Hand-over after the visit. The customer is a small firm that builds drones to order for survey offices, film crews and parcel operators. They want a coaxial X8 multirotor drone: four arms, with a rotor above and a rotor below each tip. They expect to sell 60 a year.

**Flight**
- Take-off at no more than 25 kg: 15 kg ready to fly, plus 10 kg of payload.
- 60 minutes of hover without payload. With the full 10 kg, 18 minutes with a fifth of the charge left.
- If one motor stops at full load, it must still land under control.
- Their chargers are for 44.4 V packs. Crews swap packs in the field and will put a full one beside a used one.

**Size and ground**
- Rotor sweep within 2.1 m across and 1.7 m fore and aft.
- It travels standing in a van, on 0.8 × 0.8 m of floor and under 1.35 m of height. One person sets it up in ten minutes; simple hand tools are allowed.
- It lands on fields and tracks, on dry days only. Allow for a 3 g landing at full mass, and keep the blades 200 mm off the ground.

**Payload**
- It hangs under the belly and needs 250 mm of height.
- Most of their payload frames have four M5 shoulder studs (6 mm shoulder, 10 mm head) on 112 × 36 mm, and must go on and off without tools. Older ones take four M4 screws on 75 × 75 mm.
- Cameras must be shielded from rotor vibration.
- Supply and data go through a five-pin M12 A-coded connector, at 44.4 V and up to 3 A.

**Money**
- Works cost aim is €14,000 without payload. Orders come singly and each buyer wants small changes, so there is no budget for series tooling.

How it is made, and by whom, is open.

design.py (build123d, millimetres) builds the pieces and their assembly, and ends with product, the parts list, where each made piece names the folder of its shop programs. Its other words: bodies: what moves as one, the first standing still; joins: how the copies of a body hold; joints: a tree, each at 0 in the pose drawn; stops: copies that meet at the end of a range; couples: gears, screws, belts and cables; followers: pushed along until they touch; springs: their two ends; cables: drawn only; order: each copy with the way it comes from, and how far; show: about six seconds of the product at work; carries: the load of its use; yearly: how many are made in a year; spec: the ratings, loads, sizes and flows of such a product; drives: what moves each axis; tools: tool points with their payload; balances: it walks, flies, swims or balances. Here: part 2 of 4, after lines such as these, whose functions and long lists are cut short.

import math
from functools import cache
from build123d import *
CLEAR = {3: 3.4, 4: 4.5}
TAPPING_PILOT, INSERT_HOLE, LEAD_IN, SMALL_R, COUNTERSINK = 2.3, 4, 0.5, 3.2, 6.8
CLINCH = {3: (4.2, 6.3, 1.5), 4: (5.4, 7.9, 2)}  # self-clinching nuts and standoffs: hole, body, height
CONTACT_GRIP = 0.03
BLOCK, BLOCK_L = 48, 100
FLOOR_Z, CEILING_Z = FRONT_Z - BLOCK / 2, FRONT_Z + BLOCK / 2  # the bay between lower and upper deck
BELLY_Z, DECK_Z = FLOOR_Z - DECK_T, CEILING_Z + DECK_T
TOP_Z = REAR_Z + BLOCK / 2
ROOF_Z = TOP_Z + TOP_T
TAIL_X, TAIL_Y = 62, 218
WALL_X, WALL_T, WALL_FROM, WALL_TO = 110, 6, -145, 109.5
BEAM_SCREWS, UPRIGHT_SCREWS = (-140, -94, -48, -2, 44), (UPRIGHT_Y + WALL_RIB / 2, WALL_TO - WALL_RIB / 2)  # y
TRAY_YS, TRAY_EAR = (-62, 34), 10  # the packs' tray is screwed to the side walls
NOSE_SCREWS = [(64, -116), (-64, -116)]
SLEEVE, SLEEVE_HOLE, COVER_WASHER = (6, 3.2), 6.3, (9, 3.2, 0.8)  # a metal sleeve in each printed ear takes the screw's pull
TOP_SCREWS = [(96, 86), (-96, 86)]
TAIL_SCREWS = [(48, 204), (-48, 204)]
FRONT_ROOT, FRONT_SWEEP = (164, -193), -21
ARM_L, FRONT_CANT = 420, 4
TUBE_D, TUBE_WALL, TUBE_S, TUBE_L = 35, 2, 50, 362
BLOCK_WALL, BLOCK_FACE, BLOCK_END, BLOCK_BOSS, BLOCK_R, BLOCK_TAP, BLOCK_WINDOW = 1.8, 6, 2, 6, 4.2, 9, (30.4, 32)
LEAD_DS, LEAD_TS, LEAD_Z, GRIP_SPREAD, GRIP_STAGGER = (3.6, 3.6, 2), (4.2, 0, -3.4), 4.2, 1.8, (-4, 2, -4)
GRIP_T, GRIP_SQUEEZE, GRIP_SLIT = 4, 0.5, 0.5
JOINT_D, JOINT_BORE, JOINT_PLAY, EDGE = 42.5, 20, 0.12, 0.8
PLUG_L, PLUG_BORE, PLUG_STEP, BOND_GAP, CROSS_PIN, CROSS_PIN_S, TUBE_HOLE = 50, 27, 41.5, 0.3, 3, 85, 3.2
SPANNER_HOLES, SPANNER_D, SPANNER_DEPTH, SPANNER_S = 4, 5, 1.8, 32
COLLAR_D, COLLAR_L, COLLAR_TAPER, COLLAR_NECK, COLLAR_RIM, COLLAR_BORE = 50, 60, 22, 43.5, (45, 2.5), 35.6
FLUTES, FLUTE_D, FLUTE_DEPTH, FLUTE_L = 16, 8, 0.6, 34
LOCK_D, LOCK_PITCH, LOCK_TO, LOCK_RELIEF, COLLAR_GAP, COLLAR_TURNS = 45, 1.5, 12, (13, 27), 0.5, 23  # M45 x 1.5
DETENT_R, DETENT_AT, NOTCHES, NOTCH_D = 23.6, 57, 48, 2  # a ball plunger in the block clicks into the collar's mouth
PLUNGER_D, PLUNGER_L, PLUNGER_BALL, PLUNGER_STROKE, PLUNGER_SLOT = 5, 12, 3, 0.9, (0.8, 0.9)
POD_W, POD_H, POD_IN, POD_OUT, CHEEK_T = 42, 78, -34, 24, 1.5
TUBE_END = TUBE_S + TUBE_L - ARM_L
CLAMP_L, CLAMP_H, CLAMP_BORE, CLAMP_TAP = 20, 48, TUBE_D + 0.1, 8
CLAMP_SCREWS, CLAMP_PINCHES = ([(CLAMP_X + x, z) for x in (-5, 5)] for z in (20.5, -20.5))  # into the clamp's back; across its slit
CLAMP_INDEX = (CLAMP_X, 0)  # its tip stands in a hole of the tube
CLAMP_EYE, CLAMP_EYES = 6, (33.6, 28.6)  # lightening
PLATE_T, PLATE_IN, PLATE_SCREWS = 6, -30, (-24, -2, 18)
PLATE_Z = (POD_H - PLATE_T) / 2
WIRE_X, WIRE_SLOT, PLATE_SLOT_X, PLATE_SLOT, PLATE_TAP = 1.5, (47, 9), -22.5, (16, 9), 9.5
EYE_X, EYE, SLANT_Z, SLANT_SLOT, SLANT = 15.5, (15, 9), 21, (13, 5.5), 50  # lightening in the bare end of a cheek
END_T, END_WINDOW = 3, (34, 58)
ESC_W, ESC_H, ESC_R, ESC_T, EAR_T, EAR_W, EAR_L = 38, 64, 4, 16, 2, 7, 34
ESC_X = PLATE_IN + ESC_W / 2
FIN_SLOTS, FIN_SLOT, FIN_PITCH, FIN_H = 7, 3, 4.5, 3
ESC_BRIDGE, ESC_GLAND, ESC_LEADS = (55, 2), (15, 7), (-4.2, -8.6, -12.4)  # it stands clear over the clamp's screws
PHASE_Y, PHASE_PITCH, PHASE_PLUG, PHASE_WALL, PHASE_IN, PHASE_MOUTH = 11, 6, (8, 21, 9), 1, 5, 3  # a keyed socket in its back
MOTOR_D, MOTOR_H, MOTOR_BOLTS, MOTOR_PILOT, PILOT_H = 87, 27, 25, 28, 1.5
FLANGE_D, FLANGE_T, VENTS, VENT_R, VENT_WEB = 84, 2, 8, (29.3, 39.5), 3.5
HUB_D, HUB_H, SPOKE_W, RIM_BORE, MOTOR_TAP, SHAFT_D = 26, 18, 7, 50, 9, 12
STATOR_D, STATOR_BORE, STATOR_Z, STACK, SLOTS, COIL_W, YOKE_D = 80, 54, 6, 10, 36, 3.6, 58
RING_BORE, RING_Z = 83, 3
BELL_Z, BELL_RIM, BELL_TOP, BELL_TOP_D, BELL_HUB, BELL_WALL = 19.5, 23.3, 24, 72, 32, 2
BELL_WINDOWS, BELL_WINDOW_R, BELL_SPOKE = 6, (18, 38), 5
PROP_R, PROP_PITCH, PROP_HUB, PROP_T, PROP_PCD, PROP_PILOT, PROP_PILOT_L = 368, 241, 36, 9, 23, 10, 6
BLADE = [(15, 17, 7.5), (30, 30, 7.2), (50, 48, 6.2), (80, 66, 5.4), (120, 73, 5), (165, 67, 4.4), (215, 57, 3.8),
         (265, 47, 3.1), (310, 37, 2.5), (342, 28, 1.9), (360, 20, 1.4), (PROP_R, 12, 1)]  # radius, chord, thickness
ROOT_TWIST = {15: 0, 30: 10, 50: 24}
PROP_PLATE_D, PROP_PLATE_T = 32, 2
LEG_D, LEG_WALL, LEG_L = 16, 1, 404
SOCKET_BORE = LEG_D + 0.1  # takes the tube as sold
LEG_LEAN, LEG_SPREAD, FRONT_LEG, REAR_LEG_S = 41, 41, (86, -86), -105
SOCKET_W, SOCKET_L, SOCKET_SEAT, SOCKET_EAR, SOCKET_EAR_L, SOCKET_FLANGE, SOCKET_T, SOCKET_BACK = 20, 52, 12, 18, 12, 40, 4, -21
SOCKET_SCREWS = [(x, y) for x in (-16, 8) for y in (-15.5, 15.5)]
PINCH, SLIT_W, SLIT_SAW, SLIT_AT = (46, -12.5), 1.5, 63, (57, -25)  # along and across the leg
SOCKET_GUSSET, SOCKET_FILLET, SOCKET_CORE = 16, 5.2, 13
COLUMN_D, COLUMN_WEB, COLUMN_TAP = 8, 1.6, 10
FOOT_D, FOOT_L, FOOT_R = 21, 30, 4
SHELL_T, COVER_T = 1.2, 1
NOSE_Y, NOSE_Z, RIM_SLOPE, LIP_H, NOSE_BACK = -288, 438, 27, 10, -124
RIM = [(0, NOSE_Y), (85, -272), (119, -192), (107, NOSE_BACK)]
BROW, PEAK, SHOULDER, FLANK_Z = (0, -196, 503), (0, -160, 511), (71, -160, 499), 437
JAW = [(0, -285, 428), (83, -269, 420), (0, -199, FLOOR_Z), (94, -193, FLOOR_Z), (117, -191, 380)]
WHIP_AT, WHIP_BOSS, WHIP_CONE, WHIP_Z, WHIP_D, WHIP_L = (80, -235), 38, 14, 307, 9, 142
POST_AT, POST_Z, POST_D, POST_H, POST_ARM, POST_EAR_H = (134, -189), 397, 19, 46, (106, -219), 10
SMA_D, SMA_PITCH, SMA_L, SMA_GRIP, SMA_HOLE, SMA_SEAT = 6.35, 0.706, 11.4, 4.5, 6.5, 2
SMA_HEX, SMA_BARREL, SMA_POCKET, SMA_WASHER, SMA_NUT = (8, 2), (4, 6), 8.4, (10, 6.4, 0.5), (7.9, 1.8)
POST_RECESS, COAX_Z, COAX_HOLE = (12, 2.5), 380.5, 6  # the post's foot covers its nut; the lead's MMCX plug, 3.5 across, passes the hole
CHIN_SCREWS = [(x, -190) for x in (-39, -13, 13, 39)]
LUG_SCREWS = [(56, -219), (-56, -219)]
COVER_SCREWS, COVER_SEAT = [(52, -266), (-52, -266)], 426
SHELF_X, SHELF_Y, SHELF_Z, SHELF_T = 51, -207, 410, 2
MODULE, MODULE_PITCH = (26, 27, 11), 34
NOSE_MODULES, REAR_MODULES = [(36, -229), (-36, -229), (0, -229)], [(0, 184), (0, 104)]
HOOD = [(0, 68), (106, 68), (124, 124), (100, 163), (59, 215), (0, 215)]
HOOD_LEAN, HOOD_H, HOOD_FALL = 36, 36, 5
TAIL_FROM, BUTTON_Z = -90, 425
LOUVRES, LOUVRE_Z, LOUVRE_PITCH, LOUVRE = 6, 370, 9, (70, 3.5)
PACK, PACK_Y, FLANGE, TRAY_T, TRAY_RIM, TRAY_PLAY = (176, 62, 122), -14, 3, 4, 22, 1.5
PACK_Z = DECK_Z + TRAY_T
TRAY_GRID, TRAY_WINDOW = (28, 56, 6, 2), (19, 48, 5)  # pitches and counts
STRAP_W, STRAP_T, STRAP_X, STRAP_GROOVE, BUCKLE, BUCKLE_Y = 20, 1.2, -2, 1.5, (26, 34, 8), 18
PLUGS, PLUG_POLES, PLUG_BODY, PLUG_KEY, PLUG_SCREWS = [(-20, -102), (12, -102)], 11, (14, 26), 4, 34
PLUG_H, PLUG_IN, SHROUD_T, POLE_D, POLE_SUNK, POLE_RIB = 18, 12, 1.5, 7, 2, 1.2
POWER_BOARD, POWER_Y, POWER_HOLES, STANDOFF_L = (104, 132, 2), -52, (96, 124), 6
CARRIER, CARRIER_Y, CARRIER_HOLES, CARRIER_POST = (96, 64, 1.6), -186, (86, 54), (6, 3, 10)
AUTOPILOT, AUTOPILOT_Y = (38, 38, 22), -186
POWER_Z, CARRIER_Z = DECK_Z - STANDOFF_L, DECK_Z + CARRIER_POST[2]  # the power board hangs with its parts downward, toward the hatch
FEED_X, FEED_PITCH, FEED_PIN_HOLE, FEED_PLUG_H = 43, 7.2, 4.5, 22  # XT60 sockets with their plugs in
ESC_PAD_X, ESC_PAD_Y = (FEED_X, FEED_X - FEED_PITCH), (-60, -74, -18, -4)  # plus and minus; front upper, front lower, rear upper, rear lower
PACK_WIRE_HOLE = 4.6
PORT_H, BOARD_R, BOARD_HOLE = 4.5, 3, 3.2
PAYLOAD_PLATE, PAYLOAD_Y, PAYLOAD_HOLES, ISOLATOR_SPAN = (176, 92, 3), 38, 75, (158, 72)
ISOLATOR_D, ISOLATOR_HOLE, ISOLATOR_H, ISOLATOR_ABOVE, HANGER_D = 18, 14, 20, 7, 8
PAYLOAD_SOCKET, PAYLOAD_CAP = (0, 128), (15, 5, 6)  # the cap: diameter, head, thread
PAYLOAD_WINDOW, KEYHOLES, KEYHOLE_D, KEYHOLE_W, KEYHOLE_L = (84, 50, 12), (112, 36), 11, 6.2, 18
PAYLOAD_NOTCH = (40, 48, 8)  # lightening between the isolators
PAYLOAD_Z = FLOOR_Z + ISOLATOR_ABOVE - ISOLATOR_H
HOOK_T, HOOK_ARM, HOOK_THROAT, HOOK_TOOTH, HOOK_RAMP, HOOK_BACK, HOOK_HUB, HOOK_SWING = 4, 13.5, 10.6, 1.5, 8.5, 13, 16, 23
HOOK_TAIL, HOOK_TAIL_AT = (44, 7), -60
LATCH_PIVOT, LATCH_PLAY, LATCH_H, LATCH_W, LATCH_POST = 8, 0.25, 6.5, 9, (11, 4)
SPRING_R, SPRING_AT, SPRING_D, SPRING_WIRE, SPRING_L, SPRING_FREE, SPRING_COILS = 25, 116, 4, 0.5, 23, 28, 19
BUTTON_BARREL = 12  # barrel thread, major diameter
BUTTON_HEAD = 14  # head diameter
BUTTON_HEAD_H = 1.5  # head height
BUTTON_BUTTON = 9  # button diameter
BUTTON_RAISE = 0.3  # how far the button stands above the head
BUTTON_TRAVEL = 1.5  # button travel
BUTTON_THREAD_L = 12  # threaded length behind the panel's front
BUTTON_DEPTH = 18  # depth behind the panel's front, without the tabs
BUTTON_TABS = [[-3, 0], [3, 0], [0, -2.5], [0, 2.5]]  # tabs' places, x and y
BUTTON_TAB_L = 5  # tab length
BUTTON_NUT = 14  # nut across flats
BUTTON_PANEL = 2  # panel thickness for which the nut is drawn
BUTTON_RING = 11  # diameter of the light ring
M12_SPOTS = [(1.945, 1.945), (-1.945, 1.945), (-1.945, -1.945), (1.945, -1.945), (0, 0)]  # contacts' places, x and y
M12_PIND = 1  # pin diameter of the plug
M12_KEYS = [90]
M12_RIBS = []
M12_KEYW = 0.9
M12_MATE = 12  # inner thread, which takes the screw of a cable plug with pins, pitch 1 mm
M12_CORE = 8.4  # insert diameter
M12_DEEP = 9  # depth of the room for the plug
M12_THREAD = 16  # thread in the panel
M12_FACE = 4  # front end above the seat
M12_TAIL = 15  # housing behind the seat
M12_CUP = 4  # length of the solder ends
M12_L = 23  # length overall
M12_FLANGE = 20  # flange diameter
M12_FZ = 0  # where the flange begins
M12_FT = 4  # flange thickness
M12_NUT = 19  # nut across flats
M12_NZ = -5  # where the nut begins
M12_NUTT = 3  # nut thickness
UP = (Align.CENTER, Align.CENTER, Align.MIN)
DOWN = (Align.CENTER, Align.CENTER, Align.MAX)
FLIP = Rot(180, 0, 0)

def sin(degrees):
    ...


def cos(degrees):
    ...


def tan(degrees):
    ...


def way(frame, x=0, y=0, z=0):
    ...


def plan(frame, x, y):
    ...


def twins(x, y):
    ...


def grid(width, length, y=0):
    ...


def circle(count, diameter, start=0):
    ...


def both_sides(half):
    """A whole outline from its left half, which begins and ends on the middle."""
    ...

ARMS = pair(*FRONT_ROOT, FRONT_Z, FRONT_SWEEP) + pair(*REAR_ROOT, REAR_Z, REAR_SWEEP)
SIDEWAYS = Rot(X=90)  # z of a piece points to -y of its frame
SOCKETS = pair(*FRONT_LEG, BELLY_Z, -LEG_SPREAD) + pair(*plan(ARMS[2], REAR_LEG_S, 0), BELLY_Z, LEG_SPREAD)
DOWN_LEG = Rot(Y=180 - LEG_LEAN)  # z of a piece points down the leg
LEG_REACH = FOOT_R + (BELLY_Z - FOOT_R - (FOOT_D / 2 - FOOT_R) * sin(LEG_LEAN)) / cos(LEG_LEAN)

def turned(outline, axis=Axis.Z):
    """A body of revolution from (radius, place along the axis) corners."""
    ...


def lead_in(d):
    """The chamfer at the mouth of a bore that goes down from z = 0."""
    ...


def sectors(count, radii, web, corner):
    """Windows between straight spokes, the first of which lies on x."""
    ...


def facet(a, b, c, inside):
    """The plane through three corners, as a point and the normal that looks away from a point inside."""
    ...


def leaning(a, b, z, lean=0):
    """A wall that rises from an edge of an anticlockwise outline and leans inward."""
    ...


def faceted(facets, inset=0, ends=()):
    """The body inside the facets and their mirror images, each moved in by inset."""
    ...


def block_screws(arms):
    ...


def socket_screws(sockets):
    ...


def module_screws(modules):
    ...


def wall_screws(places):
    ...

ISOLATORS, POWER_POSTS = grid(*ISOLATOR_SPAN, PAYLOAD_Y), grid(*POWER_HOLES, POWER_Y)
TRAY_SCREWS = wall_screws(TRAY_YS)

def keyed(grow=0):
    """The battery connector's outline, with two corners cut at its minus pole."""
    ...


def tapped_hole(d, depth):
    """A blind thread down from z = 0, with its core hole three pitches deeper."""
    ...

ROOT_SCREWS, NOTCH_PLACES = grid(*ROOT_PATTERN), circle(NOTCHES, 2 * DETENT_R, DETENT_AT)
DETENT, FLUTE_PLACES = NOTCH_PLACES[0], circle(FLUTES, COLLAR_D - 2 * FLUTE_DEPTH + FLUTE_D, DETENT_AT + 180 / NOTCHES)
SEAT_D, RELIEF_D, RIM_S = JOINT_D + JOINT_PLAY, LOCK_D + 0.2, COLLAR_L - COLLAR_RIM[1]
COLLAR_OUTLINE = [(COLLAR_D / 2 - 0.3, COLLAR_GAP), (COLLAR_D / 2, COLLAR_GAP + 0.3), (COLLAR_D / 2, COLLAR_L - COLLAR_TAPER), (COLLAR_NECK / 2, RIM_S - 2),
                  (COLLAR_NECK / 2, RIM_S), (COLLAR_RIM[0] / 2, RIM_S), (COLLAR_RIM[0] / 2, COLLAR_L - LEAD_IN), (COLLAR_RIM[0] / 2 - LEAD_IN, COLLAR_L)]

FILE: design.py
COLLAR_SEAT = [(SEAT_D / 2 + 0.4, LOCK_RELIEF[1]), (SEAT_D / 2, LOCK_RELIEF[1] + 1.5), (SEAT_D / 2, TUBE_S), (COLLAR_BORE / 2 + LEAD_IN, TUBE_S),
               (COLLAR_BORE / 2, TUBE_S + LEAD_IN), (COLLAR_BORE / 2, COLLAR_L)]
SPANNER_PLACES = [Rot(X=DETENT_AT + 180 / NOTCHES + 180 / FLUTES + 360 / SPANNER_HOLES * k) * Pos(SPANNER_S, 0, COLLAR_D / 2) for k in range(SPANNER_HOLES)]


@cache
def make_lock_collar():
    inside = [(LOCK_D / 2, COLLAR_GAP), (LOCK_D / 2, LOCK_RELIEF[0]), *[(RELIEF_D / 2, s) for s in LOCK_RELIEF], *COLLAR_SEAT]
    with BuildPart() as collar:
        add(turned(COLLAR_OUTLINE + inside[::-1], Axis.X))
        with BuildSketch(Plane.YZ):
            with Locations(*FLUTE_PLACES):
                Circle(FLUTE_D / 2)
        extrude(amount=COLLAR_GAP + FLUTE_L, mode=Mode.SUBTRACT)
        with Locations(*SPANNER_PLACES):
            add(turned([(0, 1), (SPANNER_D / 2, 1), (SPANNER_D / 2, -SPANNER_DEPTH), (0, -SPANNER_DEPTH - SPANNER_D / 2 / tan(59))]), mode=Mode.SUBTRACT)
        with Locations(*[Pos(COLLAR_GAP, y, z) * Rot(Y=90) for y, z in NOTCH_PLACES]):
            Cone(NOTCH_D / 2, 0, NOTCH_D / 2, align=UP, mode=Mode.SUBTRACT)
    return collar.part


@cache
def make_plunger_body():
    r = PLUNGER_BALL / 2
    lip = 0.12 * r
    mouth = math.sqrt(r * r - (r - PLUNGER_STROKE - lip) ** 2) + 0.02  # rolled in, keeps the ball
    with BuildPart() as body:
        Cylinder(PLUNGER_D / 2, PLUNGER_L, align=DOWN)
        chamfer(body.edges().filter_by(GeomType.CIRCLE), 0.08 * PLUNGER_D)
        Hole(mouth, lip)
        with Locations((0, 0, -lip)):
            Cylinder(r + 0.05, 0.6 * PLUNGER_L, align=DOWN, mode=Mode.SUBTRACT)
        with Locations((0, 0, -PLUNGER_L)):
            Box(PLUNGER_D, *PLUNGER_SLOT, align=UP, mode=Mode.SUBTRACT)
    return body.part


@cache
def make_plunger_ball():
    with BuildPart() as ball:
        with Locations((0, 0, PLUNGER_STROKE - PLUNGER_BALL / 2)):
            Sphere(PLUNGER_BALL / 2)
    return ball.part


@cache
def make_arm_tube():
    with BuildPart() as tube:
        with BuildSketch(Plane.YZ):
            Circle(TUBE_D / 2)
            Circle(TUBE_D / 2 - TUBE_WALL, mode=Mode.SUBTRACT)
        extrude(amount=TUBE_L)
        with Locations(Pos(CROSS_PIN_S - TUBE_S, 0, 0) * SIDEWAYS):
            Hole(TUBE_HOLE / 2)
        with Locations(Pos(TUBE_L - CLAMP_L / 2, 0, 0) * SIDEWAYS):
            Cylinder(TUBE_HOLE / 2, TUBE_D, align=UP, mode=Mode.SUBTRACT)
    return tube.part


def cable_clamp(outline, places, slit):
    """A rubber wall, a little larger than its seat; each lead is pushed through a slit into a hole a little smaller than itself."""
    with BuildPart() as clamp:
        with BuildSketch():
            add(outline)
            for d, both in zip(LEAD_DS, places):
                for t, z in both:
                    with Locations(Pos(t, z) * Rot(Z=slit(t, z))):
                        Circle((d - GRIP_SQUEEZE) / 2, mode=Mode.SUBTRACT)
                        Rectangle(TUBE_D, GRIP_SLIT, align=(Align.MIN, Align.CENTER), mode=Mode.SUBTRACT)
        extrude(amount=GRIP_T / 2, both=True)
    return clamp.part


@cache
def make_block_cable_clamp():
    outline = RectangleRounded(BLOCK_WINDOW[0] + GRIP_SQUEEZE, BLOCK_WINDOW[1] + GRIP_SQUEEZE, SMALL_R)
    places = [[(t * GRIP_SPREAD, up * LEAD_Z * GRIP_SPREAD) for up in (1, -1)] for t in LEAD_TS]
    return cable_clamp(outline, places, lambda t, z: math.copysign(90, z))


@cache
def make_tube_cable_clamp():
    outline = Circle((TUBE_D + GRIP_SQUEEZE) / 2 - TUBE_WALL)
    places = [[(t, z), (-t, -z)] for t, z in zip(GRIP_STAGGER, ESC_LEADS)]
    return cable_clamp(outline, places, lambda t, z: 180 * (t < 0))


# ---------------------------------------------------------------- pods

@cache
def make_tube_clamp():
    """Its back is screwed to both cheeks; only its far jaw moves when it is pinched, so that the cheeks keep their width."""
    with BuildPart() as clamp:
        with BuildSketch(Plane.YZ.offset(TUBE_END)):
            Rectangle(POD_W, CLAMP_H)
            Circle(CLAMP_BORE / 2, mode=Mode.SUBTRACT)
            with Locations(*grid(*CLAMP_EYES)):
                Circle(CLAMP_EYE / 2, mode=Mode.SUBTRACT)
            Rectangle(SLIT_W, CLAMP_H, align=(Align.CENTER, Align.MAX), mode=Mode.SUBTRACT)
        extrude(amount=-CLAMP_L)
        with Locations(Pos(TUBE_END - CLAMP_L, 0, 0) * Rot(Y=-90)):
            add(lead_in(CLAMP_BORE), mode=Mode.SUBTRACT)
        with Locations(*[Pos(x, -side * POD_W / 2, z) * Rot(X=side * 90) for x, z in CLAMP_SCREWS for side in (1, -1)]):
            add(tapped_hole(3, CLAMP_TAP), mode=Mode.SUBTRACT)
        with Locations(*[Pos(x, 0, z) * SIDEWAYS for x, z in CLAMP_PINCHES]):
            Hole(1.5)
            Cylinder(CLEAR[3] / 2, POD_W, align=UP, mode=Mode.SUBTRACT)
        with Locations(Pos(CLAMP_INDEX[0], 0, CLAMP_INDEX[1]) * SIDEWAYS):
            Cylinder(1.5, POD_W, align=UP, mode=Mode.SUBTRACT)
    return clamp.part


def cheek_holes(cant):
    """The clamp's screws, turned by the pod's cant, and the screws of the motor plates."""
    clamp = [plan(Rot(Z=-cant), x, z) for x, z in [*CLAMP_SCREWS, *CLAMP_PINCHES, CLAMP_INDEX]]
    return clamp + [(x, side * PLATE_Z) for x in PLATE_SCREWS for side in (-1, 1)]


def cheek(cant):
    with BuildPart() as plate:
        with BuildSketch():
            with Locations(((POD_IN + POD_OUT) / 2, 0)):
                RectangleRounded(POD_OUT - POD_IN, POD_H, 2)
            with Locations(*cheek_holes(cant)):
                Circle(CLEAR[3] / 2, mode=Mode.SUBTRACT)
            with Locations((WIRE_X, 0)):
                SlotOverall(*WIRE_SLOT, rotation=90, mode=Mode.SUBTRACT)
            with Locations((EYE_X, 0)):
                SlotOverall(*EYE, rotation=90, mode=Mode.SUBTRACT)
            for side in (1, -1):
                with Locations((EYE_X, side * SLANT_Z)):
                    SlotOverall(*SLANT_SLOT, rotation=side * SLANT, mode=Mode.SUBTRACT)
        extrude(amount=CHEEK_T)
    return plate.part


@cache
def make_front_cheek():
    return cheek(FRONT_CANT)


@cache
def make_rear_cheek():
    return cheek(0)


MOTOR_SCREWS = grid(MOTOR_BOLTS, MOTOR_BOLTS)  # four M4 on 25 x 25


@cache
def make_motor_plate():
    with BuildPart() as plate:
        with BuildSketch():
            with Locations(((PLATE_IN + POD_OUT) / 2, 0)):
                RectangleRounded(POD_OUT - PLATE_IN, POD_W, 1)
            Circle(MOTOR_PILOT / 2, mode=Mode.SUBTRACT)
            with Locations(*MOTOR_SCREWS):
                Circle(CLEAR[4] / 2, mode=Mode.SUBTRACT)
            with Locations((PLATE_SLOT_X, 0)):
                SlotOverall(*PLATE_SLOT, rotation=90, mode=Mode.SUBTRACT)
        extrude(amount=-PLATE_T)
        add(lead_in(MOTOR_PILOT), mode=Mode.SUBTRACT)
        with Locations(*[Pos(x, -side * POD_W / 2, -PLATE_T / 2) * Rot(X=side * 90) for x in PLATE_SCREWS for side in (1, -1)]):
            add(tapped_hole(3, PLATE_TAP), mode=Mode.SUBTRACT)
        with Locations(Pos(POD_OUT, 0, -PLATE_T / 2) * Rot(Y=90)):
            Cylinder(1.5, POD_OUT, align=DOWN, mode=Mode.SUBTRACT)
    return plate.part


EAR_HOLES = [(x, side * PLATE_Z) for x in PLATE_SCREWS[:2] for side in (-1, 1)]


def phase_outline(inset=0):
    """The phase plug's outline, round at one end and square at the other."""
    width, length = PHASE_PLUG[0] - 2 * inset, PHASE_PLUG[1] - 2 * inset
    with BuildSketch() as outline:
        with Locations((WIRE_X, PHASE_Y)):
            SlotOverall(length, width, rotation=90)
            Rectangle(width, length / 2, align=(Align.CENTER, Align.MAX))
    return outline.sketch


@cache
def make_speed_controller():
    with BuildPart() as case:
        with BuildSketch():
            with Locations((ESC_X, 0)):
                RectangleRounded(EAR_L, ESC_H + 2 * EAR_W, 3)
            with Locations(*EAR_HOLES):
                Circle(CLEAR[3] / 2, mode=Mode.SUBTRACT)
        extrude(amount=EAR_T)
        with BuildSketch():
            with Locations((ESC_X, 0)):
                RectangleRounded(ESC_W, ESC_H, ESC_R)
        extrude(amount=ESC_T)
        with Locations((ESC_X, 0)):
            Box(2 * ESC_W, *ESC_BRIDGE, align=UP, mode=Mode.SUBTRACT)
        with BuildSketch(Plane.XY.offset(ESC_T)):
            with Locations((ESC_X, 0)):
                with GridLocations(FIN_PITCH, 0, FIN_SLOTS, 1):
                    Rectangle(FIN_SLOT, 2 * ESC_H)
        extrude(amount=-FIN_H, mode=Mode.SUBTRACT)
        with BuildSketch(Plane.XY.offset(ESC_BRIDGE[1])):  # supply and signal leads leave the potting here
            with Locations((WIRE_X, ESC_LEADS[1])):
                SlotOverall(*ESC_GLAND, rotation=90)
        extrude(amount=-ESC_BRIDGE[1] - CHEEK_T)
        extrude(Pos(0, 0, -PHASE_MOUTH) * phase_outline(), amount=PHASE_MOUTH + ESC_BRIDGE[1])
        extrude(Pos(0, 0, -PHASE_MOUTH) * phase_outline(PHASE_WALL), amount=PHASE_IN, mode=Mode.SUBTRACT)
    return case.part


@cache
def make_phase_plug():
    with BuildPart() as plug:
        extrude(phase_outline(), amount=-PHASE_PLUG[2])
        extrude(phase_outline(PHASE_WALL - CONTACT_GRIP / 2), amount=PHASE_IN)
    return plug.part


@cache
def make_pod_end_cover():
    with BuildPart() as cover:
        with BuildSketch():
            RectangleRounded(POD_H, POD_W + 2 * CHEEK_T, 2)
        extrude(amount=END_T)
        chamfer(cover.faces().sort_by(Axis.Z)[-1].edges(), 0.5)
        with BuildSketch():
            RectangleRounded(END_WINDOW[1], END_WINDOW[0], 8)
            with Locations((-PLATE_Z, 0), (PLATE_Z, 0)):
                Circle(CLEAR[3] / 2)
        extrude(amount=END_T, mode=Mode.SUBTRACT)
    return cover.part


# ---------------------------------------------------------------- motors and propellers

PROP_SCREWS = circle(4, PROP_PCD, 45)


@cache
def make_motor_base():
    """The motor's fixed part; its bearings are not drawn."""
    pilot, bore = MOTOR_PILOT / 2 - 0.02, SHAFT_D / 2 + 0.03
    with BuildPart() as base:
        add(turned([(bore, -PILOT_H), (pilot - 0.4, -PILOT_H), (pilot, 0.4 - PILOT_H), (pilot, 0), (FLANGE_D / 2 - 0.8, 0), (FLANGE_D / 2, 0.8),
                    (FLANGE_D / 2, FLANGE_T), (STATOR_BORE / 2, FLANGE_T), (STATOR_BORE / 2, MOTOR_TAP), (HUB_D / 2, MOTOR_TAP), (HUB_D / 2, HUB_H), (bore, HUB_H)]))
        extrude(Rot(Z=45) * sectors(4, (MOTOR_PILOT / 2 + 0.5, RIM_BORE / 2), SPOKE_W, SMALL_R), amount=HUB_H, mode=Mode.SUBTRACT)
        extrude(sectors(VENTS, VENT_R, VENT_WEB, SMALL_R), amount=FLANGE_T, mode=Mode.SUBTRACT)
        with Locations(*MOTOR_SCREWS):
            Hole(2)
    return base.part


@cache
def make_stator_winding():
    with BuildPart() as stator:
        with BuildSketch(Plane.YZ.offset(STATOR_BORE / 2 + 1)):
            with Locations((0, STATOR_Z + STACK / 2)):
                SlotOverall(STACK, COIL_W, rotation=90)
        coil = extrude(amount=(STATOR_D - STATOR_BORE) / 2 - 1, mode=Mode.PRIVATE)
        add(make_ring(YOKE_D, STATOR_BORE, STACK + 1).translate((0, 0, STATOR_Z - 0.5)))
        with PolarLocations(0, SLOTS):
            add(coil)
    return stator.part


@cache
def make_motor_bell():
    """The motor's turning part, with magnet ring, shaft and propeller seat."""
    pilot, crown = PROP_PILOT / 2 - 0.03, BELL_TOP - BELL_WALL
    with BuildPart() as bell:
        add(turned([(0, -PILOT_H), (SHAFT_D / 2, -PILOT_H), (SHAFT_D / 2, HUB_H), (SHAFT_D / 2 + 2, HUB_H), (SHAFT_D / 2 + 2, BELL_Z), (BELL_HUB / 2, BELL_Z),
                    (BELL_HUB / 2, crown), (RING_BORE / 2, crown), (RING_BORE / 2, RING_Z), (MOTOR_D / 2 - 0.5, RING_Z), (MOTOR_D / 2, RING_Z + 0.5),
                    (MOTOR_D / 2, BELL_RIM), (BELL_TOP_D / 2, BELL_TOP), (BELL_HUB / 2, BELL_TOP), (BELL_HUB / 2, MOTOR_H - 0.4), (BELL_HUB / 2 - 0.4, MOTOR_H),
                    (pilot, MOTOR_H), (pilot, MOTOR_H + PROP_PILOT_L - 0.4), (pilot - 0.4, MOTOR_H + PROP_PILOT_L), (0, MOTOR_H + PROP_PILOT_L)]))
        extrude(sectors(BELL_WINDOWS, BELL_WINDOW_R, BELL_SPOKE, SMALL_R), amount=MOTOR_H, mode=Mode.SUBTRACT)
        with Locations(*PROP_SCREWS):
            Hole(1.5)
    return bell.part


def blade_section(radius, chord, thick, sense):
    """A cambered section across x, its nose toward the way the blade moves, turned about a third of its chord."""
    twist = ROOT_TWIST.get(radius, math.degrees(math.atan(PROP_PITCH / (2 * math.pi * radius))))
    centre, camber = (0.5, 0) if twist == 0 else (0.33, 0.03 * chord * min(radius / 80, 1))

    def skin(f, side):
        along = (centre - f) * chord
        rise = 4 * camber * (f * (1 - f) - 0.2) + side * thick * 1.3 * math.sqrt(f) * (1 - f)
        return Vector(radius, sense * (along * cos(twist) - rise * sin(twist)), PROP_T / 2 + along * sin(twist) + rise * cos(twist))

    stations = (0, 0.03, 0.12, 0.33, 0.6, 0.85, 1)
    return Face(Wire([Edge.make_spline([skin(f, side) for f in stations], parameters=[math.sqrt(f) for f in stations]) for side in (1, -1)]))


def propeller(sense):
    blade = Solid.make_loft([blade_section(*row, sense).outer_wire() for row in BLADE])
    with BuildPart() as prop:
        Cylinder(PROP_HUB / 2, PROP_T, align=UP, rotation=(0, 0, 90))
        with PolarLocations(0, 2):
            add(blade)
        Hole(PROP_PILOT / 2)
        with Locations(*PROP_SCREWS):
            Hole(1.6)
    return prop.part


@cache
def make_anticlockwise_propeller():
    return propeller(1)


@cache
def make_clockwise_propeller():
    return propeller(-1)


@cache
def make_propeller_plate():
    with BuildPart() as plate:
        Cylinder(PROP_PLATE_D / 2, PROP_PLATE_T, align=UP)
        Hole(PROP_PILOT / 2)
        with Locations(*PROP_SCREWS):
            Hole(CLEAR[3] / 2)
    return plate.part


# ---------------------------------------------------------------- legs

def along_leg(down, across):
    """x and z in a leg socket, from the distance down the leg and across it, outward."""
    return down * sin(LEG_LEAN) + across * cos(LEG_LEAN), across * sin(LEG_LEAN) - down * cos(LEG_LEAN)


SOCKET_FRONT = SOCKET_W / 2 / cos(LEG_LEAN)
PINCH_AT = Pos(along_leg(*PINCH)[0], -SOCKET_W / 2, along_leg(*PINCH)[1]) * SIDEWAYS


def socket_side():
    with BuildSketch(Plane.XZ) as side:
        neck = [along_leg(SOCKET_GUSSET, -SOCKET_W / 2), along_leg(SOCKET_L - SOCKET_EAR_L, -SOCKET_W / 2)]
        Polygon((SOCKET_BACK, 0), (SOCKET_BACK, -SOCKET_T), *neck, along_leg(SOCKET_L - SOCKET_EAR_L, -SOCKET_EAR), along_leg(SOCKET_L, -SOCKET_EAR),
                along_leg(SOCKET_L, SOCKET_W / 2), (SOCKET_FRONT, 0), align=None)
        fillet([side.vertices().sort_by_distance((x, y, 0))[0] for x, y in neck], SOCKET_FILLET)
    return side.sketch


@cache
def make_leg_socket():
    with BuildPart() as socket:
        extrude(socket_side(), amount=SOCKET_W / 2, both=True)
        with Locations((SOCKET_BACK, 0)):
            Box(SOCKET_FRONT - SOCKET_BACK, SOCKET_FLANGE, SOCKET_T, align=(Align.MIN, Align.CENTER, Align.MAX))
        with Locations(DOWN_LEG * Pos(0, 0, SOCKET_SEAT)):
            Cylinder(SOCKET_BORE / 2, SOCKET_L, align=UP, mode=Mode.SUBTRACT)
            Hole(SOCKET_CORE / 2)
        with Locations(DOWN_LEG * Pos(0, 0, SOCKET_L)):
            add(lead_in(SOCKET_BORE), mode=Mode.SUBTRACT)
        with BuildSketch(Plane.XZ):
            with Locations(along_leg(*SLIT_AT)):
                Circle(SLIT_SAW / 2)
        extrude(amount=SLIT_W / 2, both=True, mode=Mode.SUBTRACT)
        with Locations(PINCH_AT):
            Hole(2)
            Hole(CLEAR[4] / 2, SOCKET_W / 2)
        with Locations(*SOCKET_SCREWS):
            Hole(CLEAR[4] / 2)
    return socket.part


@cache
def make_leg_block():
    (x0, y0), (x1, y1) = SOCKET_SCREWS[0], SOCKET_SCREWS[-1]
    with BuildPart() as block:
        with BuildSketch() as web:
            with Locations(*SOCKET_SCREWS):
                Circle(COLUMN_D / 2)
            with Locations(((x0 + x1) / 2, 0)):
                for side in (1, -1):
                    Rectangle(math.dist((x0, y0), (x1, y1)), COLUMN_WEB, rotation=side * math.degrees(math.atan2(y1 - y0, x1 - x0)))
            fillet(web.vertices().filter_by(lambda v: min(abs(abs(v.X - x) - COLUMN_D / 2) for x in (x0, x1)) > 1e-6), BLOCK_R)
        extrude(amount=BLOCK)
        with Locations(*SOCKET_SCREWS):
            with Locations(Pos(0, 0, BLOCK), FLIP):
                add(tapped_hole(4, COLUMN_TAP), mode=Mode.SUBTRACT)
    return block.part


@cache
def make_leg():
    with BuildPart() as leg:
        Cylinder(LEG_D / 2, LEG_L, align=UP)
        Hole(LEG_D / 2 - LEG_WALL)
    return leg.part


@cache
def make_foot():
    sole = LEG_REACH - SOCKET_SEAT - LEG_L
    with BuildPart() as foot:
        add(turned([(0, sole), (FOOT_D / 2, sole), (FOOT_D / 2, -8), (LEG_D / 2 + 1, sole - FOOT_L), (LEG_D / 2, sole - FOOT_L), (LEG_D / 2, 0), (0, 0)]))
        fillet(foot.faces().sort_by(Axis.Z)[-1].edges(), FOOT_R)
    return foot.part


# ---------------------------------------------------------------- covers

def rim(k):
    return (*RIM[k], NOSE_Z - (RIM[k][1] - NOSE_Y) * tan(RIM_SLOPE))


def level(z, up):
    return Vector(0, 0, z), Vector(0, 0, up)


def rim_plane(up, drop=0):
    return Vector(0, NOSE_Y, NOSE_Z - drop), Vector(0, sin(RIM_SLOPE), cos(RIM_SLOPE)) * up


IN_NOSE = (0, -200, 420)
RIM_WALLS = [leaning(a, b, DECK_Z) for a, b in zip(RIM, RIM[1:] + [(0, NOSE_BACK)])]
NOSE_FACETS = [facet(rim(0), rim(1), BROW, IN_NOSE), facet(BROW, PEAK, SHOULDER, IN_NOSE), facet(rim(1), rim(2), SHOULDER, IN_NOSE),
               facet(PEAK, SHOULDER, (*RIM[3], FLANK_Z), IN_NOSE), *RIM_WALLS[2:]]
JAW_FACETS = [facet(*JAW[:3], IN_NOSE), facet(JAW[1], *JAW[3:], IN_NOSE), *RIM_WALLS]
WHIPS, POSTS = twins(*WHIP_AT), twins(*POST_AT)
JACKS = [Pos(x, y, POST_Z - SMA_SEAT) for x, y in POSTS] + [Pos(x, y, WHIP_Z + SMA_SEAT) * FLIP for x, y in WHIPS]  # z points to the antenna
WELL_R = COVER_WASHER[0] / 2 + 0.3


def well(depth):
    """The hole for a sleeve, and the room over it for washer, screw and key."""
    return turned([(0, -1), (SLEEVE_HOLE / 2, -1), (SLEEVE_HOLE / 2, FLANGE), (WELL_R, FLANGE), (WELL_R, depth), (0, depth)])


@cache
def make_nose_cover():
    skin = faceted(NOSE_FACETS, ends=[rim_plane(-1), level(DECK_Z, -1)])
    with BuildPart() as bosses:
        with Locations(*[(x, y, COVER_SEAT) for x, y in COVER_SCREWS]):
            Cylinder(4.5, 40, align=UP)
        add(faceted(NOSE_FACETS, COVER_T / 2), mode=Mode.INTERSECT)
    with BuildPart() as cover:
        add(skin)
        add(faceted(NOSE_FACETS, COVER_T), mode=Mode.SUBTRACT)
        add(bosses.part)
        with Locations(*[(x, y, COVER_SEAT) for x, y in COVER_SCREWS]):
            Cylinder(INSERT_HOLE / 2, 8.5, align=UP, mode=Mode.SUBTRACT)
        with BuildSketch(Plane.XY.offset(DECK_Z)):  # two feet behind
            for x, y in NOSE_SCREWS:
                with Locations((x, y)):
                    Circle(7)
                    Rectangle(14, y - NOSE_BACK + COVER_T / 2, align=(Align.CENTER, Align.MAX))
                    Circle(SLEEVE_HOLE / 2, mode=Mode.SUBTRACT)
        extrude(amount=FLANGE)
        with Locations(*[(x, y, DECK_Z) for x, y in wall_screws(BEAM_SCREWS[:1])]):  # clear of the screws in the side walls
            Cylinder(4, FLANGE, align=UP, mode=Mode.SUBTRACT)
    return cover.part

@cache
def make_nose_tray():
    with BuildPart() as fittings:  # all that stands inside the tray
        with Locations((0, SHELF_Y, SHELF_Z)):
            Box(2 * SHELF_X, 80, SHELF_T, align=(Align.CENTER, Align.MAX, Align.MAX))
        with Locations(*[(x, y, SHELF_Z) for x, y in module_screws(NOSE_MODULES)]):
            Cylinder(3.5, 10, align=DOWN)
        with Locations((0, CHIN_SCREWS[0][1] + 4.5, FLOOR_Z)):
            Box(2 * CHIN_SCREWS[-1][0] + 9, 40, 10, align=(Align.CENTER, Align.MAX, Align.MIN))
        with Locations(*[(x, y + 4.5, CEILING_Z) for x, y in LUG_SCREWS]):
            Box(9, 30, 12, align=(Align.CENTER, Align.MAX, Align.MAX))
        with Locations(*[(x, y, COVER_SEAT) for x, y in COVER_SCREWS]):
            Cylinder(WELL_R + COVER_T, 30, align=DOWN)
        add(faceted(JAW_FACETS, SHELL_T / 2), mode=Mode.INTERSECT)
    with BuildPart() as blister:  # carries a whip antenna
        with Locations((*WHIP_AT, WHIP_Z)):
            Cone(WHIP_CONE / 2 + 1, WHIP_BOSS / 2, WHIP_CONE, align=UP)
        with Locations((*WHIP_AT, WHIP_Z + WHIP_CONE)):
            Cylinder(WHIP_BOSS / 2, SHELF_Z - WHIP_Z - WHIP_CONE, align=UP)
        with Locations((*WHIP_AT, FLOOR_Z)):
            Box(WHIP_BOSS - 8, WHIP_BOSS + 6, CEILING_Z - FLOOR_Z, align=(Align.CENTER, Align.MIN, Align.MIN))
    with BuildPart() as ear_plate:  # carries a satellite antenna
        with BuildSketch(Plane.XY.offset(POST_Z)):
            SlotArc(Edge.make_line(POST_ARM, POST_AT), POST_D)
        extrude(amount=-POST_EAR_H)
        add(faceted(RIM_WALLS, -0.3, [rim_plane(-1, 0.5)]), mode=Mode.SUBTRACT)
    with BuildPart() as tray:
        add(faceted(JAW_FACETS, ends=[rim_plane(1), level(FLOOR_Z, -1)]))
        add(faceted(RIM_WALLS, ends=[rim_plane(1), rim_plane(-1, LIP_H), level(DECK_Z, -1)]))
        add([blister.part, blister.part.mirror(Plane.YZ)])
        add(faceted(JAW_FACETS, SHELL_T), mode=Mode.SUBTRACT)
        add(faceted(RIM_WALLS, 0, [rim_plane(-1)]), mode=Mode.SUBTRACT)
        with Locations(*[(x, y, WHIP_Z + SMA_SEAT + SMA_HEX[1]) for x, y in WHIPS]):
            r = WHIP_BOSS / 2 - SHELL_T
            add(turned([(0, 0), (WHIP_CONE / 2 + 0.5, 0), (r, WHIP_CONE - SMA_SEAT - SHELL_T), (r, SHELF_Z - WHIP_Z), (0, SHELF_Z - WHIP_Z)]), mode=Mode.SUBTRACT)
        add([fittings.part, ear_plate.part, ear_plate.part.mirror(Plane.YZ)])
        with BuildSketch(Plane.XY.offset(DECK_Z)):  # clear of the arm blocks and the deck on them
            edge = [(0, CHIN_SCREWS[0][1] + 4.5), (CHIN_SCREWS[-1][0] + 30, CHIN_SCREWS[0][1] + 4.5), plan(ARMS[0], -75, -BLOCK / 2 - 0.3),
                    plan(ARMS[0], 0, -BLOCK / 2 - 0.3), (FRONT_ROOT[0], 0), (0, 0)]
            Polygon(*both_sides(edge), align=None)
        extrude(amount=-2 * BLOCK, mode=Mode.SUBTRACT)
        with Locations(*[(x, y, DECK_Z) for x, y in block_screws(ARMS[:2])]):
            Cylinder(4, FLANGE, align=UP, mode=Mode.SUBTRACT)
        with Locations(*JACKS):
            Cylinder(SMA_HOLE / 2, SMA_SEAT, align=UP, mode=Mode.SUBTRACT)
        with BuildSketch(*JACKS):
            RegularPolygon(SMA_POCKET / 2, 6, major_radius=False)
        extrude(amount=SMA_SEAT - POST_EAR_H, mode=Mode.SUBTRACT)
        with Locations(Pos(0, POST_AT[1], COAX_Z) * Rot(Y=90)):
            Cylinder(COAX_HOLE / 2, 2 * POST_AT[0], mode=Mode.SUBTRACT)
        with Locations(*[(x, y, SHELF_Z) for x, y in module_screws(NOSE_MODULES)], *[(x, y, CEILING_Z) for x, y in LUG_SCREWS],
                       *[Pos(x, y, FLOOR_Z) * FLIP for x, y in CHIN_SCREWS]):
            Cylinder(TAPPING_PILOT / 2, 8.5, align=DOWN, mode=Mode.SUBTRACT)
        with Locations(*[Pos(x, y, COVER_SEAT) * FLIP for x, y in COVER_SCREWS]):
            add(well(40), mode=Mode.SUBTRACT)
    return tray.part


HOOD_FACETS = [leaning(a, b, ROOF_Z, HOOD_LEAN) for a, b in zip(HOOD, HOOD[1:])] + [(Vector(0, 0, ROOF_Z + HOOD_H), Vector(sin(HOOD_FALL), 0, cos(HOOD_FALL)))]


@cache
def make_rear_cover():
    skin = faceted(HOOD_FACETS, ends=[level(ROOF_Z, -1)])
    wells = [(x, y, ROOF_Z) for x, y in TOP_SCREWS + TAIL_SCREWS]
    with BuildPart() as columns:
        with Locations(*wells):
            Cylinder(WELL_R + COVER_T, HOOD_H, align=UP)
        add(faceted(HOOD_FACETS, COVER_T / 2), mode=Mode.INTERSECT)
    with BuildPart() as cover:
        add(skin)
        add(faceted(HOOD_FACETS, COVER_T), mode=Mode.SUBTRACT)
        add(columns.part)
        with Locations(*wells):
            add(well(HOOD_H), mode=Mode.SUBTRACT)
        with Locations(*[(x, y, ROOF_Z) for x, y in wall_screws(UPRIGHT_SCREWS[:1])]):  # clear of the screws in the uprights
            Cylinder(4, FLANGE, align=UP, mode=Mode.SUBTRACT)
    return cover.part


TAIL_BACK = TAIL_Y - 4


@cache
def make_tail_shell():
    """Closes the rear of the body."""
    start = plan(ARMS[2], TAIL_FROM, BLOCK / 2 + 0.3)
    corner = (TAIL_X - 4, TAIL_BACK)
    walls = [leaning(start, corner, FLOOR_Z), leaning(corner, (0, TAIL_BACK), FLOOR_Z)]
    ends = [level(FLOOR_Z, -1), level(TOP_Z, 1), (Vector(*start), -Vector(way(ARMS[2], y=1)))]
    with BuildPart() as shell:
        add(faceted(walls, ends=ends))
        add(faceted(walls, COVER_T), mode=Mode.SUBTRACT)
        for x, y in TAIL_SCREWS:
            with Locations(Pos(x, y, TOP_Z), Pos(x, y, FLOOR_Z) * FLIP):
                Box(9, 2 * (TAIL_BACK - y) - COVER_T, 10, align=DOWN)
                Cylinder(INSERT_HOLE / 2, 8, align=DOWN, mode=Mode.SUBTRACT)
        with BuildSketch(Plane.XZ.offset(-TAIL_BACK)):
            with Locations((0, BUTTON_Z)):
                Circle(BUTTON_BARREL / 2 + 0.2)
            with Locations((0, LOUVRE_Z)):
                with GridLocations(0, LOUVRE_PITCH, 1, LOUVRES):
                    SlotOverall(*LOUVRE)
        extrude(amount=COVER_T, mode=Mode.SUBTRACT)
    return shell.part


@cache
def make_battery_tray():
    width, length = PACK[0] + 2 * TRAY_PLAY, 2 * PACK[1] + 2 * TRAY_PLAY
    with BuildPart() as tray:
        with BuildSketch():
            with Locations((0, PACK_Y)):
                RectangleRounded(width + 2 * SHELL_T, length + 2 * SHELL_T, 5 + SHELL_T)
        extrude(amount=TRAY_RIM)
        with BuildSketch():
            with Locations(*[(0, y) for y in TRAY_YS]):
                SlotCenterToCenter(2 * WALL_X, TRAY_EAR)
        extrude(amount=FLANGE)
        with BuildSketch(*[Plane.XZ.offset(-y) for y in TRAY_YS]):  # a rib on each ear
            Polygon(*both_sides([(0, 0), (WALL_X - TRAY_EAR / 2, 0), (WALL_X - TRAY_EAR / 2, FLANGE), (width / 2, TRAY_RIM), (0, TRAY_RIM)]), align=None)
        extrude(amount=FLANGE / 2, both=True)
        with BuildSketch(Plane.XY.offset(TRAY_T)):
            with Locations((0, PACK_Y)):
                RectangleRounded(width, length, 5)
        extrude(amount=TRAY_RIM, mode=Mode.SUBTRACT)
        with BuildSketch():
            with Locations(*TRAY_SCREWS):
                Circle(SLEEVE_HOLE / 2)
            with Locations((0, PACK_Y)):
                with GridLocations(*TRAY_GRID):
                    RectangleRounded(*TRAY_WINDOW)
        extrude(amount=TRAY_RIM, mode=Mode.SUBTRACT)
        with Locations((STRAP_X, PACK_Y)):  # the strap runs under the floor and comes up inside the walls
            Box(STRAP_W + 2, 2 * length, STRAP_GROOVE, align=UP, mode=Mode.SUBTRACT)
            with Locations(*[(0, side * length / 2) for side in (-1, 1)]):
                Box(STRAP_W + 2, 2 * (SHELL_T + TRAY_PLAY), 2 * TRAY_T, align=UP, mode=Mode.SUBTRACT)
        with Locations(*socket_screws(SOCKETS[:2])):  # room for the heads on the leg blocks
            Cylinder(4.4, 2.6, align=UP, mode=Mode.SUBTRACT)
    return tray.part


PAYLOAD_SCREWS = grid(PAYLOAD_HOLES, PAYLOAD_HOLES, PAYLOAD_Y)  # four M4 on 75 x 75
# The hook's pivot lies in line with its keyhole, so that the stud's push cannot open it; its spring lies along the chord of its swing.
LATCH = Pos(KEYHOLES[0] / 2, PAYLOAD_Y - (KEYHOLES[1] + KEYHOLE_L) / 2 - HOOK_ARM, PAYLOAD_Z)
SPRING_LINE = Rot(Z=SPRING_AT) * Pos(SPRING_R, 0) * Rot(Z=90 + HOOK_SWING / 2)
LATCH_BOLTS = [(0, 0), plan(SPRING_LINE, SPRING_L + 5, 0)]
LATCH_SCREWS = [plan(LATCH, x, y) for x, y in LATCH_BOLTS]


@cache
def make_payload_plate():
    with BuildPart() as plate:
        with BuildSketch():
            with Locations((0, PAYLOAD_Y)):
                RectangleRounded(*PAYLOAD_PLATE[:2], ISOLATOR_D / 2)
                RectangleRounded(*PAYLOAD_WINDOW, mode=Mode.SUBTRACT)
            with Locations(*twins(PAYLOAD_PLATE[0] / 2, PAYLOAD_Y)):
                RectangleRounded(*PAYLOAD_NOTCH, mode=Mode.SUBTRACT)
            with Locations(*ISOLATORS):
                Circle(CLEAR[4] / 2, mode=Mode.SUBTRACT)
            with Locations(*PAYLOAD_SCREWS):
                Circle(CLINCH[4][0] / 2, mode=Mode.SUBTRACT)
            with Locations(*grid(*KEYHOLES, PAYLOAD_Y)):  # keyholes for M5 shoulder studs, ISO 7379, which slide home toward the nose
                SlotCenterToCenter(KEYHOLE_L, KEYHOLE_W, rotation=90, mode=Mode.SUBTRACT)
            with Locations(*grid(*KEYHOLES, PAYLOAD_Y + KEYHOLE_L / 2)):
                Circle(KEYHOLE_D / 2, mode=Mode.SUBTRACT)
        extrude(amount=PAYLOAD_PLATE[2])
        with Locations(*[Pos(x, y) * FLIP for x, y in LATCH_SCREWS]):
            CounterSinkHole(CLEAR[3] / 2, COUNTERSINK / 2, counter_sink_angle=90)
    return plate.part


@cache
def make_payload_hook():
    """The stud's head pushes the ramp aside with about 10 N; a finger on the tail frees it with 6 N."""
    face = HOOK_ARM + HOOK_THROAT / 2
    top = face + 1 + HOOK_RAMP
    with BuildPart() as hook:
        with BuildSketch():
            with BuildSketch(mode=Mode.PRIVATE) as head:
                Polygon((HOOK_TOOTH, 0), (HOOK_TOOTH, face + 1), (HOOK_TOOTH - HOOK_RAMP, top), (-HOOK_BACK, top), (-HOOK_BACK, face), (1 - HOOK_HUB / 2, 0), align=None)
                fillet(head.vertices().group_by(Axis.Y)[-1], 1)
            add(head.sketch)
            Circle(HOOK_HUB / 2)
            SlotArc(Edge.make_line((0, 0), plan(Rot(Z=HOOK_TAIL_AT), HOOK_TAIL[0], 0)), HOOK_TAIL[1])
            with Locations((-HOOK_THROAT / 2, HOOK_ARM)):
                RectangleRounded(2 * HOOK_THROAT, HOOK_THROAT, 5, align=(Align.MIN, Align.CENTER), mode=Mode.SUBTRACT)
            with Locations(SPRING_LINE):
                Rectangle(SPRING_L, SPRING_D + 2 * LATCH_PLAY, align=(Align.MIN, Align.CENTER), mode=Mode.SUBTRACT)
            Circle(LATCH_PIVOT / 2 + LATCH_PLAY, mode=Mode.SUBTRACT)
        extrude(amount=HOOK_T)
    return hook.part


@cache
def make_latch_housing():
    """Pivot, roof and spring guide; a post stops the hook shut, the guide's nose stops it open."""
    roof, (reach, post_d) = HOOK_T + 2 * LATCH_PLAY, LATCH_POST
    post = plan(Rot(Z=HOOK_TAIL_AT - math.degrees(math.asin((HOOK_TAIL[1] + post_d) / 2 / reach))), reach, 0)
    guide = Edge.make_line(plan(SPRING_LINE, 0, 0), LATCH_BOLTS[1])
    with BuildPart() as housing:
        with BuildSketch():
            SlotArc(guide, LATCH_W)
            with Locations(Rot(Z=HOOK_SWING) * Pos(-HOOK_BACK, 0)):
                Rectangle(2 * SPRING_R, 4 * SPRING_R, align=(Align.MIN, Align.CENTER), mode=Mode.SUBTRACT)
            with Locations(SPRING_LINE):
                Rectangle(SPRING_L, SPRING_D + 2 * LATCH_PLAY, align=(Align.MIN, Align.CENTER), mode=Mode.SUBTRACT)
            Circle(LATCH_PIVOT / 2)
            with Locations(post):
                Circle(post_d / 2)
        extrude(amount=roof)
        with BuildSketch(Plane.XY.offset(roof)):
            for line in (guide, Edge.make_line((0, 0), plan(SPRING_LINE, SPRING_L / 2, 0)), Edge.make_line((0, 0), post)):
                SlotArc(line, LATCH_W)
        extrude(amount=LATCH_H - roof)
        with Locations(*LATCH_BOLTS):
            Hole(INSERT_HOLE / 2)
    return housing.part


@cache
def make_latch_spring():
    return turned([(SPRING_D / 2 - SPRING_WIRE, 0), (SPRING_D / 2, 0), (SPRING_D / 2, SPRING_L), (SPRING_D / 2 - SPRING_WIRE, SPRING_L)])


# ---------------------------------------------------------------- boards and bought units

def on_power_board(x, y):
    """The board is turned over, so its x is the craft's -x."""
    return -x, y - POWER_Y


PACK_PADS = [[on_power_board(x, y + side * PLUG_POLES / 2) for side in (-1, 1)] for x, y in PLUGS]
FEED_PADS = [[on_power_board(side * x, y) for x in ESC_PAD_X] for side in (1, -1) for y in ESC_PAD_Y]


def bare_board(size, holes):
    with BuildPart() as board:
        with BuildSketch():
            RectangleRounded(*size[:2], BOARD_R)
            for diameter, places in holes.items():
                with Locations(*places):
                    Circle(diameter / 2, mode=Mode.SUBTRACT)
        extrude(amount=size[2])
    return board.part


@cache
def make_power_board():
    return bare_board(POWER_BOARD, {BOARD_HOLE: grid(*POWER_HOLES), PACK_WIRE_HOLE: sum(PACK_PADS, []), FEED_PIN_HOLE: sum(FEED_PADS, [])})


@cache
def make_carrier_board():
    return bare_board(CARRIER, {BOARD_HOLE: grid(*CARRIER_HOLES)})


PACK_BOSS = (-70, 0, PACK[2] + 4)  # where the leads leave


@cache
def make_battery_pack():
    with BuildPart() as pack:
        Box(*PACK, align=UP)
        fillet(pack.edges(), 5)
        with Locations(PACK_BOSS):
            Box(14, 20, 9)
    return pack.part


@cache
def make_battery_strap():
    low, high = DECK_Z + STRAP_GROOVE, PACK_Z + PACK[2]
    with BuildPart() as strap:
        with BuildSketch(Plane.YZ):
            with Locations((PACK_Y, (low + high) / 2)):
                RectangleRounded(2 * PACK[1] + 2 * STRAP_T, high - low + 2 * STRAP_T, STRAP_T)
                Rectangle(2 * PACK[1], high - low, mode=Mode.SUBTRACT)
        extrude(amount=STRAP_W / 2, both=True)
    return strap.part


@cache
def make_strap_buckle():
    with BuildPart() as buckle:
        Box(*BUCKLE, align=UP)
        fillet(buckle.edges().filter_by(Axis.X).group_by(Axis.Z)[-1], BUCKLE[2] / 2)
        Box(STRAP_W, BUCKLE[1], STRAP_T, align=UP, mode=Mode.SUBTRACT)
        with Locations(*twins(STRAP_W / 2, 0)):  # the cam lever lies between two cheeks
            with Locations((0, 0, BUCKLE[2])):
                Box(0.6, BUCKLE[1], BUCKLE[2] / 2, align=DOWN, mode=Mode.SUBTRACT)
    return buckle.part


POLES, SOCKET_LIFT = [(0, side * PLUG_POLES / 2) for side in (-1, 1)], CEILING_Z - POWER_Z


@cache
def make_battery_socket():
    """Soldered into the power board; its flange, with two brass nuts, lies under the deck at z = 0."""
    with BuildPart() as socket:
        with BuildSketch():
            RectangleRounded(PLUG_BODY[0] + 2, PLUG_SCREWS + 7, 3)
        extrude(amount=-SOCKET_LIFT)
        extrude(keyed(), amount=PLUG_IN)
        chamfer(socket.faces().sort_by(Axis.Z)[-1].edges(), LEAD_IN)
        extrude(keyed(-SHROUD_T), amount=PLUG_IN, mode=Mode.SUBTRACT)
        with Locations(*POLES):
            Cylinder(POLE_D / 2, PLUG_IN - POLE_SUNK, align=UP)
            Cylinder(PACK_WIRE_HOLE / 2 - 0.05, SOCKET_LIFT + POWER_BOARD[2] + 1, align=DOWN)
        Box(PLUG_BODY[0] - SHROUD_T, POLE_RIB, PLUG_IN - LEAD_IN, align=UP)
        with Locations(*[(0, side * PLUG_SCREWS / 2) for side in (-1, 1)]):
            Hole(1.5)
    return socket.part


@cache
def make_battery_plug():
    with BuildPart() as plug:
        extrude(keyed(), amount=PLUG_H)
        extrude(keyed(-SHROUD_T - 0.1), amount=0.2 - PLUG_IN)
        with Locations(*POLES):
            Cylinder((POLE_D - CONTACT_GRIP) / 2, PLUG_IN, align=DOWN, mode=Mode.SUBTRACT)
        Box(PLUG_BODY[0], POLE_RIB + 0.2, PLUG_IN, align=DOWN, mode=Mode.SUBTRACT)
    return plug.part


@cache
def make_autopilot():
    with BuildPart() as case:
        Box(*AUTOPILOT, align=UP)
        chamfer(case.edges().filter_by(Axis.Z), 3)
        chamfer(case.faces().sort_by(Axis.Z)[-1].edges(), 1)
    return case.part


@cache
def make_module():
    with BuildPart() as case:
        with BuildSketch():
            RectangleRounded(*MODULE[:2], 2)
        extrude(amount=MODULE[2])
        with BuildSketch():
            SlotCenterToCenter(MODULE_PITCH, 8, rotation=90)
            with Locations((0, -MODULE_PITCH / 2), (0, MODULE_PITCH / 2)):
                Circle(CLEAR[3] / 2, mode=Mode.SUBTRACT)
        extrude(amount=EAR_T)
    return case.part


@cache
def make_satellite_antenna():
    with BuildPart() as post:
        Cylinder(POST_D / 2, POST_H, align=UP)
        fillet(post.faces().sort_by(Axis.Z)[-1].edges(), 2)
        Cylinder(POST_RECESS[0] / 2, POST_RECESS[1], align=UP, mode=Mode.SUBTRACT)
        Cylinder(SMA_D / 2, SMA_L - SMA_SEAT, align=UP, mode=Mode.SUBTRACT)
    return post.part


@cache
def make_whip_antenna():
    with BuildPart() as whip:
        add(turned([(0, SMA_GRIP), (SMA_D / 2, SMA_GRIP), (SMA_D / 2, 0), (5, 0), (5, 18), (WHIP_D / 2, 22), (WHIP_D / 2 - 0.3, WHIP_L), (0, WHIP_L)]))
        fillet(whip.faces().sort_by(Axis.Z)[-1].edges(), 3)
    return whip.part


@cache
def make_antenna_jack():
    with BuildPart() as jack:
        Cylinder(SMA_D / 2, SMA_L, align=UP)
        chamfer(jack.faces().sort_by(Axis.Z)[-1].edges(), LEAD_IN)
        with BuildSketch():
            RegularPolygon(SMA_HEX[0] / 2, 6, major_radius=False)
        extrude(amount=-SMA_HEX[1])
        Cylinder(SMA_BARREL[0] / 2, SMA_HEX[1] + SMA_BARREL[1], align=DOWN)
    return jack.part


def make_button_body():
    with BuildPart() as body:
        with Locations((0, 0, BUTTON_HEAD_H / 2)):
            Cylinder(BUTTON_HEAD / 2, BUTTON_HEAD_H)
        chamfer(body.edges().sort_by(Axis.Z)[-1], 0.8)
        with Locations((0, 0, -BUTTON_THREAD_L / 2)):
            Cylinder(BUTTON_BARREL / 2, BUTTON_THREAD_L)
        with Locations((0, 0, -BUTTON_DEPTH / 2)):
            Cylinder(BUTTON_BARREL / 2 - 1, BUTTON_DEPTH)  # plastic switch block
        with Locations(*[(x, y, -BUTTON_DEPTH - BUTTON_TAB_L / 2) for x, y in BUTTON_TABS]):
            Box(0.5, 2.2 if BUTTON_BARREL < 14 else 2.8, BUTTON_TAB_L)
        with Locations(*[Location((x, y, -BUTTON_DEPTH - BUTTON_TAB_L + 2), (0, 90, 0)) for x, y in BUTTON_TABS]):
            Cylinder(0.6, 1, mode=Mode.SUBTRACT)
        with Locations((0, 0, BUTTON_HEAD_H)):  # light ring round the button
            Cylinder(BUTTON_RING / 2, 0.5, mode=Mode.SUBTRACT)
        with Locations((0, 0, BUTTON_HEAD_H - 2.6 - BUTTON_TRAVEL)):
            Cylinder(BUTTON_BUTTON / 2 + 0.1, 9, align=(Align.CENTER, Align.CENTER, Align.MIN), mode=Mode.SUBTRACT)
    return body.part


def make_button_button():
    with BuildPart() as button:
        with Locations((0, 0, BUTTON_HEAD_H - 2.5)):
            Cylinder(BUTTON_BUTTON / 2, 2.5 + BUTTON_RAISE, align=(Align.CENTER, Align.CENTER, Align.MIN))
        fillet(button.edges().sort_by(Axis.Z)[-1], 0.25)
    return button.part


def make_button_nut():
    with BuildPart() as nut:
        with BuildSketch(Plane.XY.offset(-BUTTON_PANEL)):
            RegularPolygon(BUTTON_NUT / 2, 6, major_radius=False)
            Circle(BUTTON_BARREL / 2 + 0.04, mode=Mode.SUBTRACT)
        extrude(amount=-3)
    return nut.part


def make_m12_shell():
    with BuildPart() as shell:
        with Locations((0, 0, -M12_TAIL)):
            Cylinder(M12_THREAD / 2, M12_TAIL + M12_FACE, align=(Align.CENTER, Align.CENTER, Align.MIN))
        with Locations((0, 0, M12_FZ)):
            Cylinder(M12_FLANGE / 2, M12_FT, align=(Align.CENTER, Align.CENTER, Align.MIN))
        chamfer(shell.faces().sort_by(Axis.Z)[-1].edges(), 0.4)
        Cylinder(M12_MATE / 2, 3 * M12_L, mode=Mode.SUBTRACT)
    return shell.part


def make_m12_insert():
    with BuildPart() as insert:
        with Locations((0, 0, -M12_TAIL)):
            Cylinder(M12_MATE / 2 - 0.03, M12_TAIL + M12_FACE - M12_DEEP, align=(Align.CENTER, Align.CENTER, Align.MIN))
            Cylinder(M12_CORE / 2, M12_TAIL + M12_FACE - 0.5, align=(Align.CENTER, Align.CENTER, Align.MIN))
        for turn in M12_KEYS:  # keyways of the coding
            with Locations(Location((0, 0, M12_FACE), (0, 0, turn)) * Location((M12_CORE / 2, 0, 0))):
                Box(0.7, M12_KEYW, 2 * M12_DEEP, mode=Mode.SUBTRACT)
        for turn in M12_RIBS:  # coding B has a rib instead, so that no A plug enters
            with Locations(Location((0, 0, M12_FACE - 0.5 - M12_DEEP / 2), (0, 0, turn)) * Location((M12_CORE / 2, 0, 0))):
                Box(1.2, M12_KEYW, M12_DEEP)
        with Locations(*M12_SPOTS):
            Cylinder(M12_PIND / 2 + 0.23, 3 * M12_L, mode=Mode.SUBTRACT)
    return insert.part


def make_m12_contacts():
    with BuildPart() as contacts:
        with BuildSketch(Plane.XY.offset(-M12_TAIL - M12_CUP)):
            with Locations(*M12_SPOTS):
                Circle(M12_PIND / 2 + 0.2)
        extrude(amount=M12_L - 0.8)
        for z, depth in ((M12_FACE - 0.8, -M12_DEEP), (-M12_TAIL - M12_CUP, M12_CUP - 0.8)):  # for the plug's pins, and for the solder
            with BuildSketch(Plane.XY.offset(z)):
                with Locations(*M12_SPOTS):
                    Circle(M12_PIND / 2 + 0.02)
            extrude(amount=depth, mode=Mode.SUBTRACT)
    return contacts.part


def make_m12_nut():
    with BuildPart() as nut:
        with BuildSketch(Plane.XY.offset(M12_NZ)):
            RegularPolygon(M12_NUT / 2, 6, major_radius=False)
            Circle(M12_THREAD / 2 + 0.04, mode=Mode.SUBTRACT)
        extrude(amount=M12_NUTT)
    return nut.part


@cache
def make_socket_cap():
    d, head, length = PAYLOAD_CAP
    bore = M12_CORE / 2 + 0.3
    return turned([(0, 0), (bore, 0), (bore, -length), (M12_MATE / 2, -length), (M12_MATE / 2, 0), (d / 2, 0), (d / 2, head - EDGE), (d / 2 - EDGE, head), (0, head)])
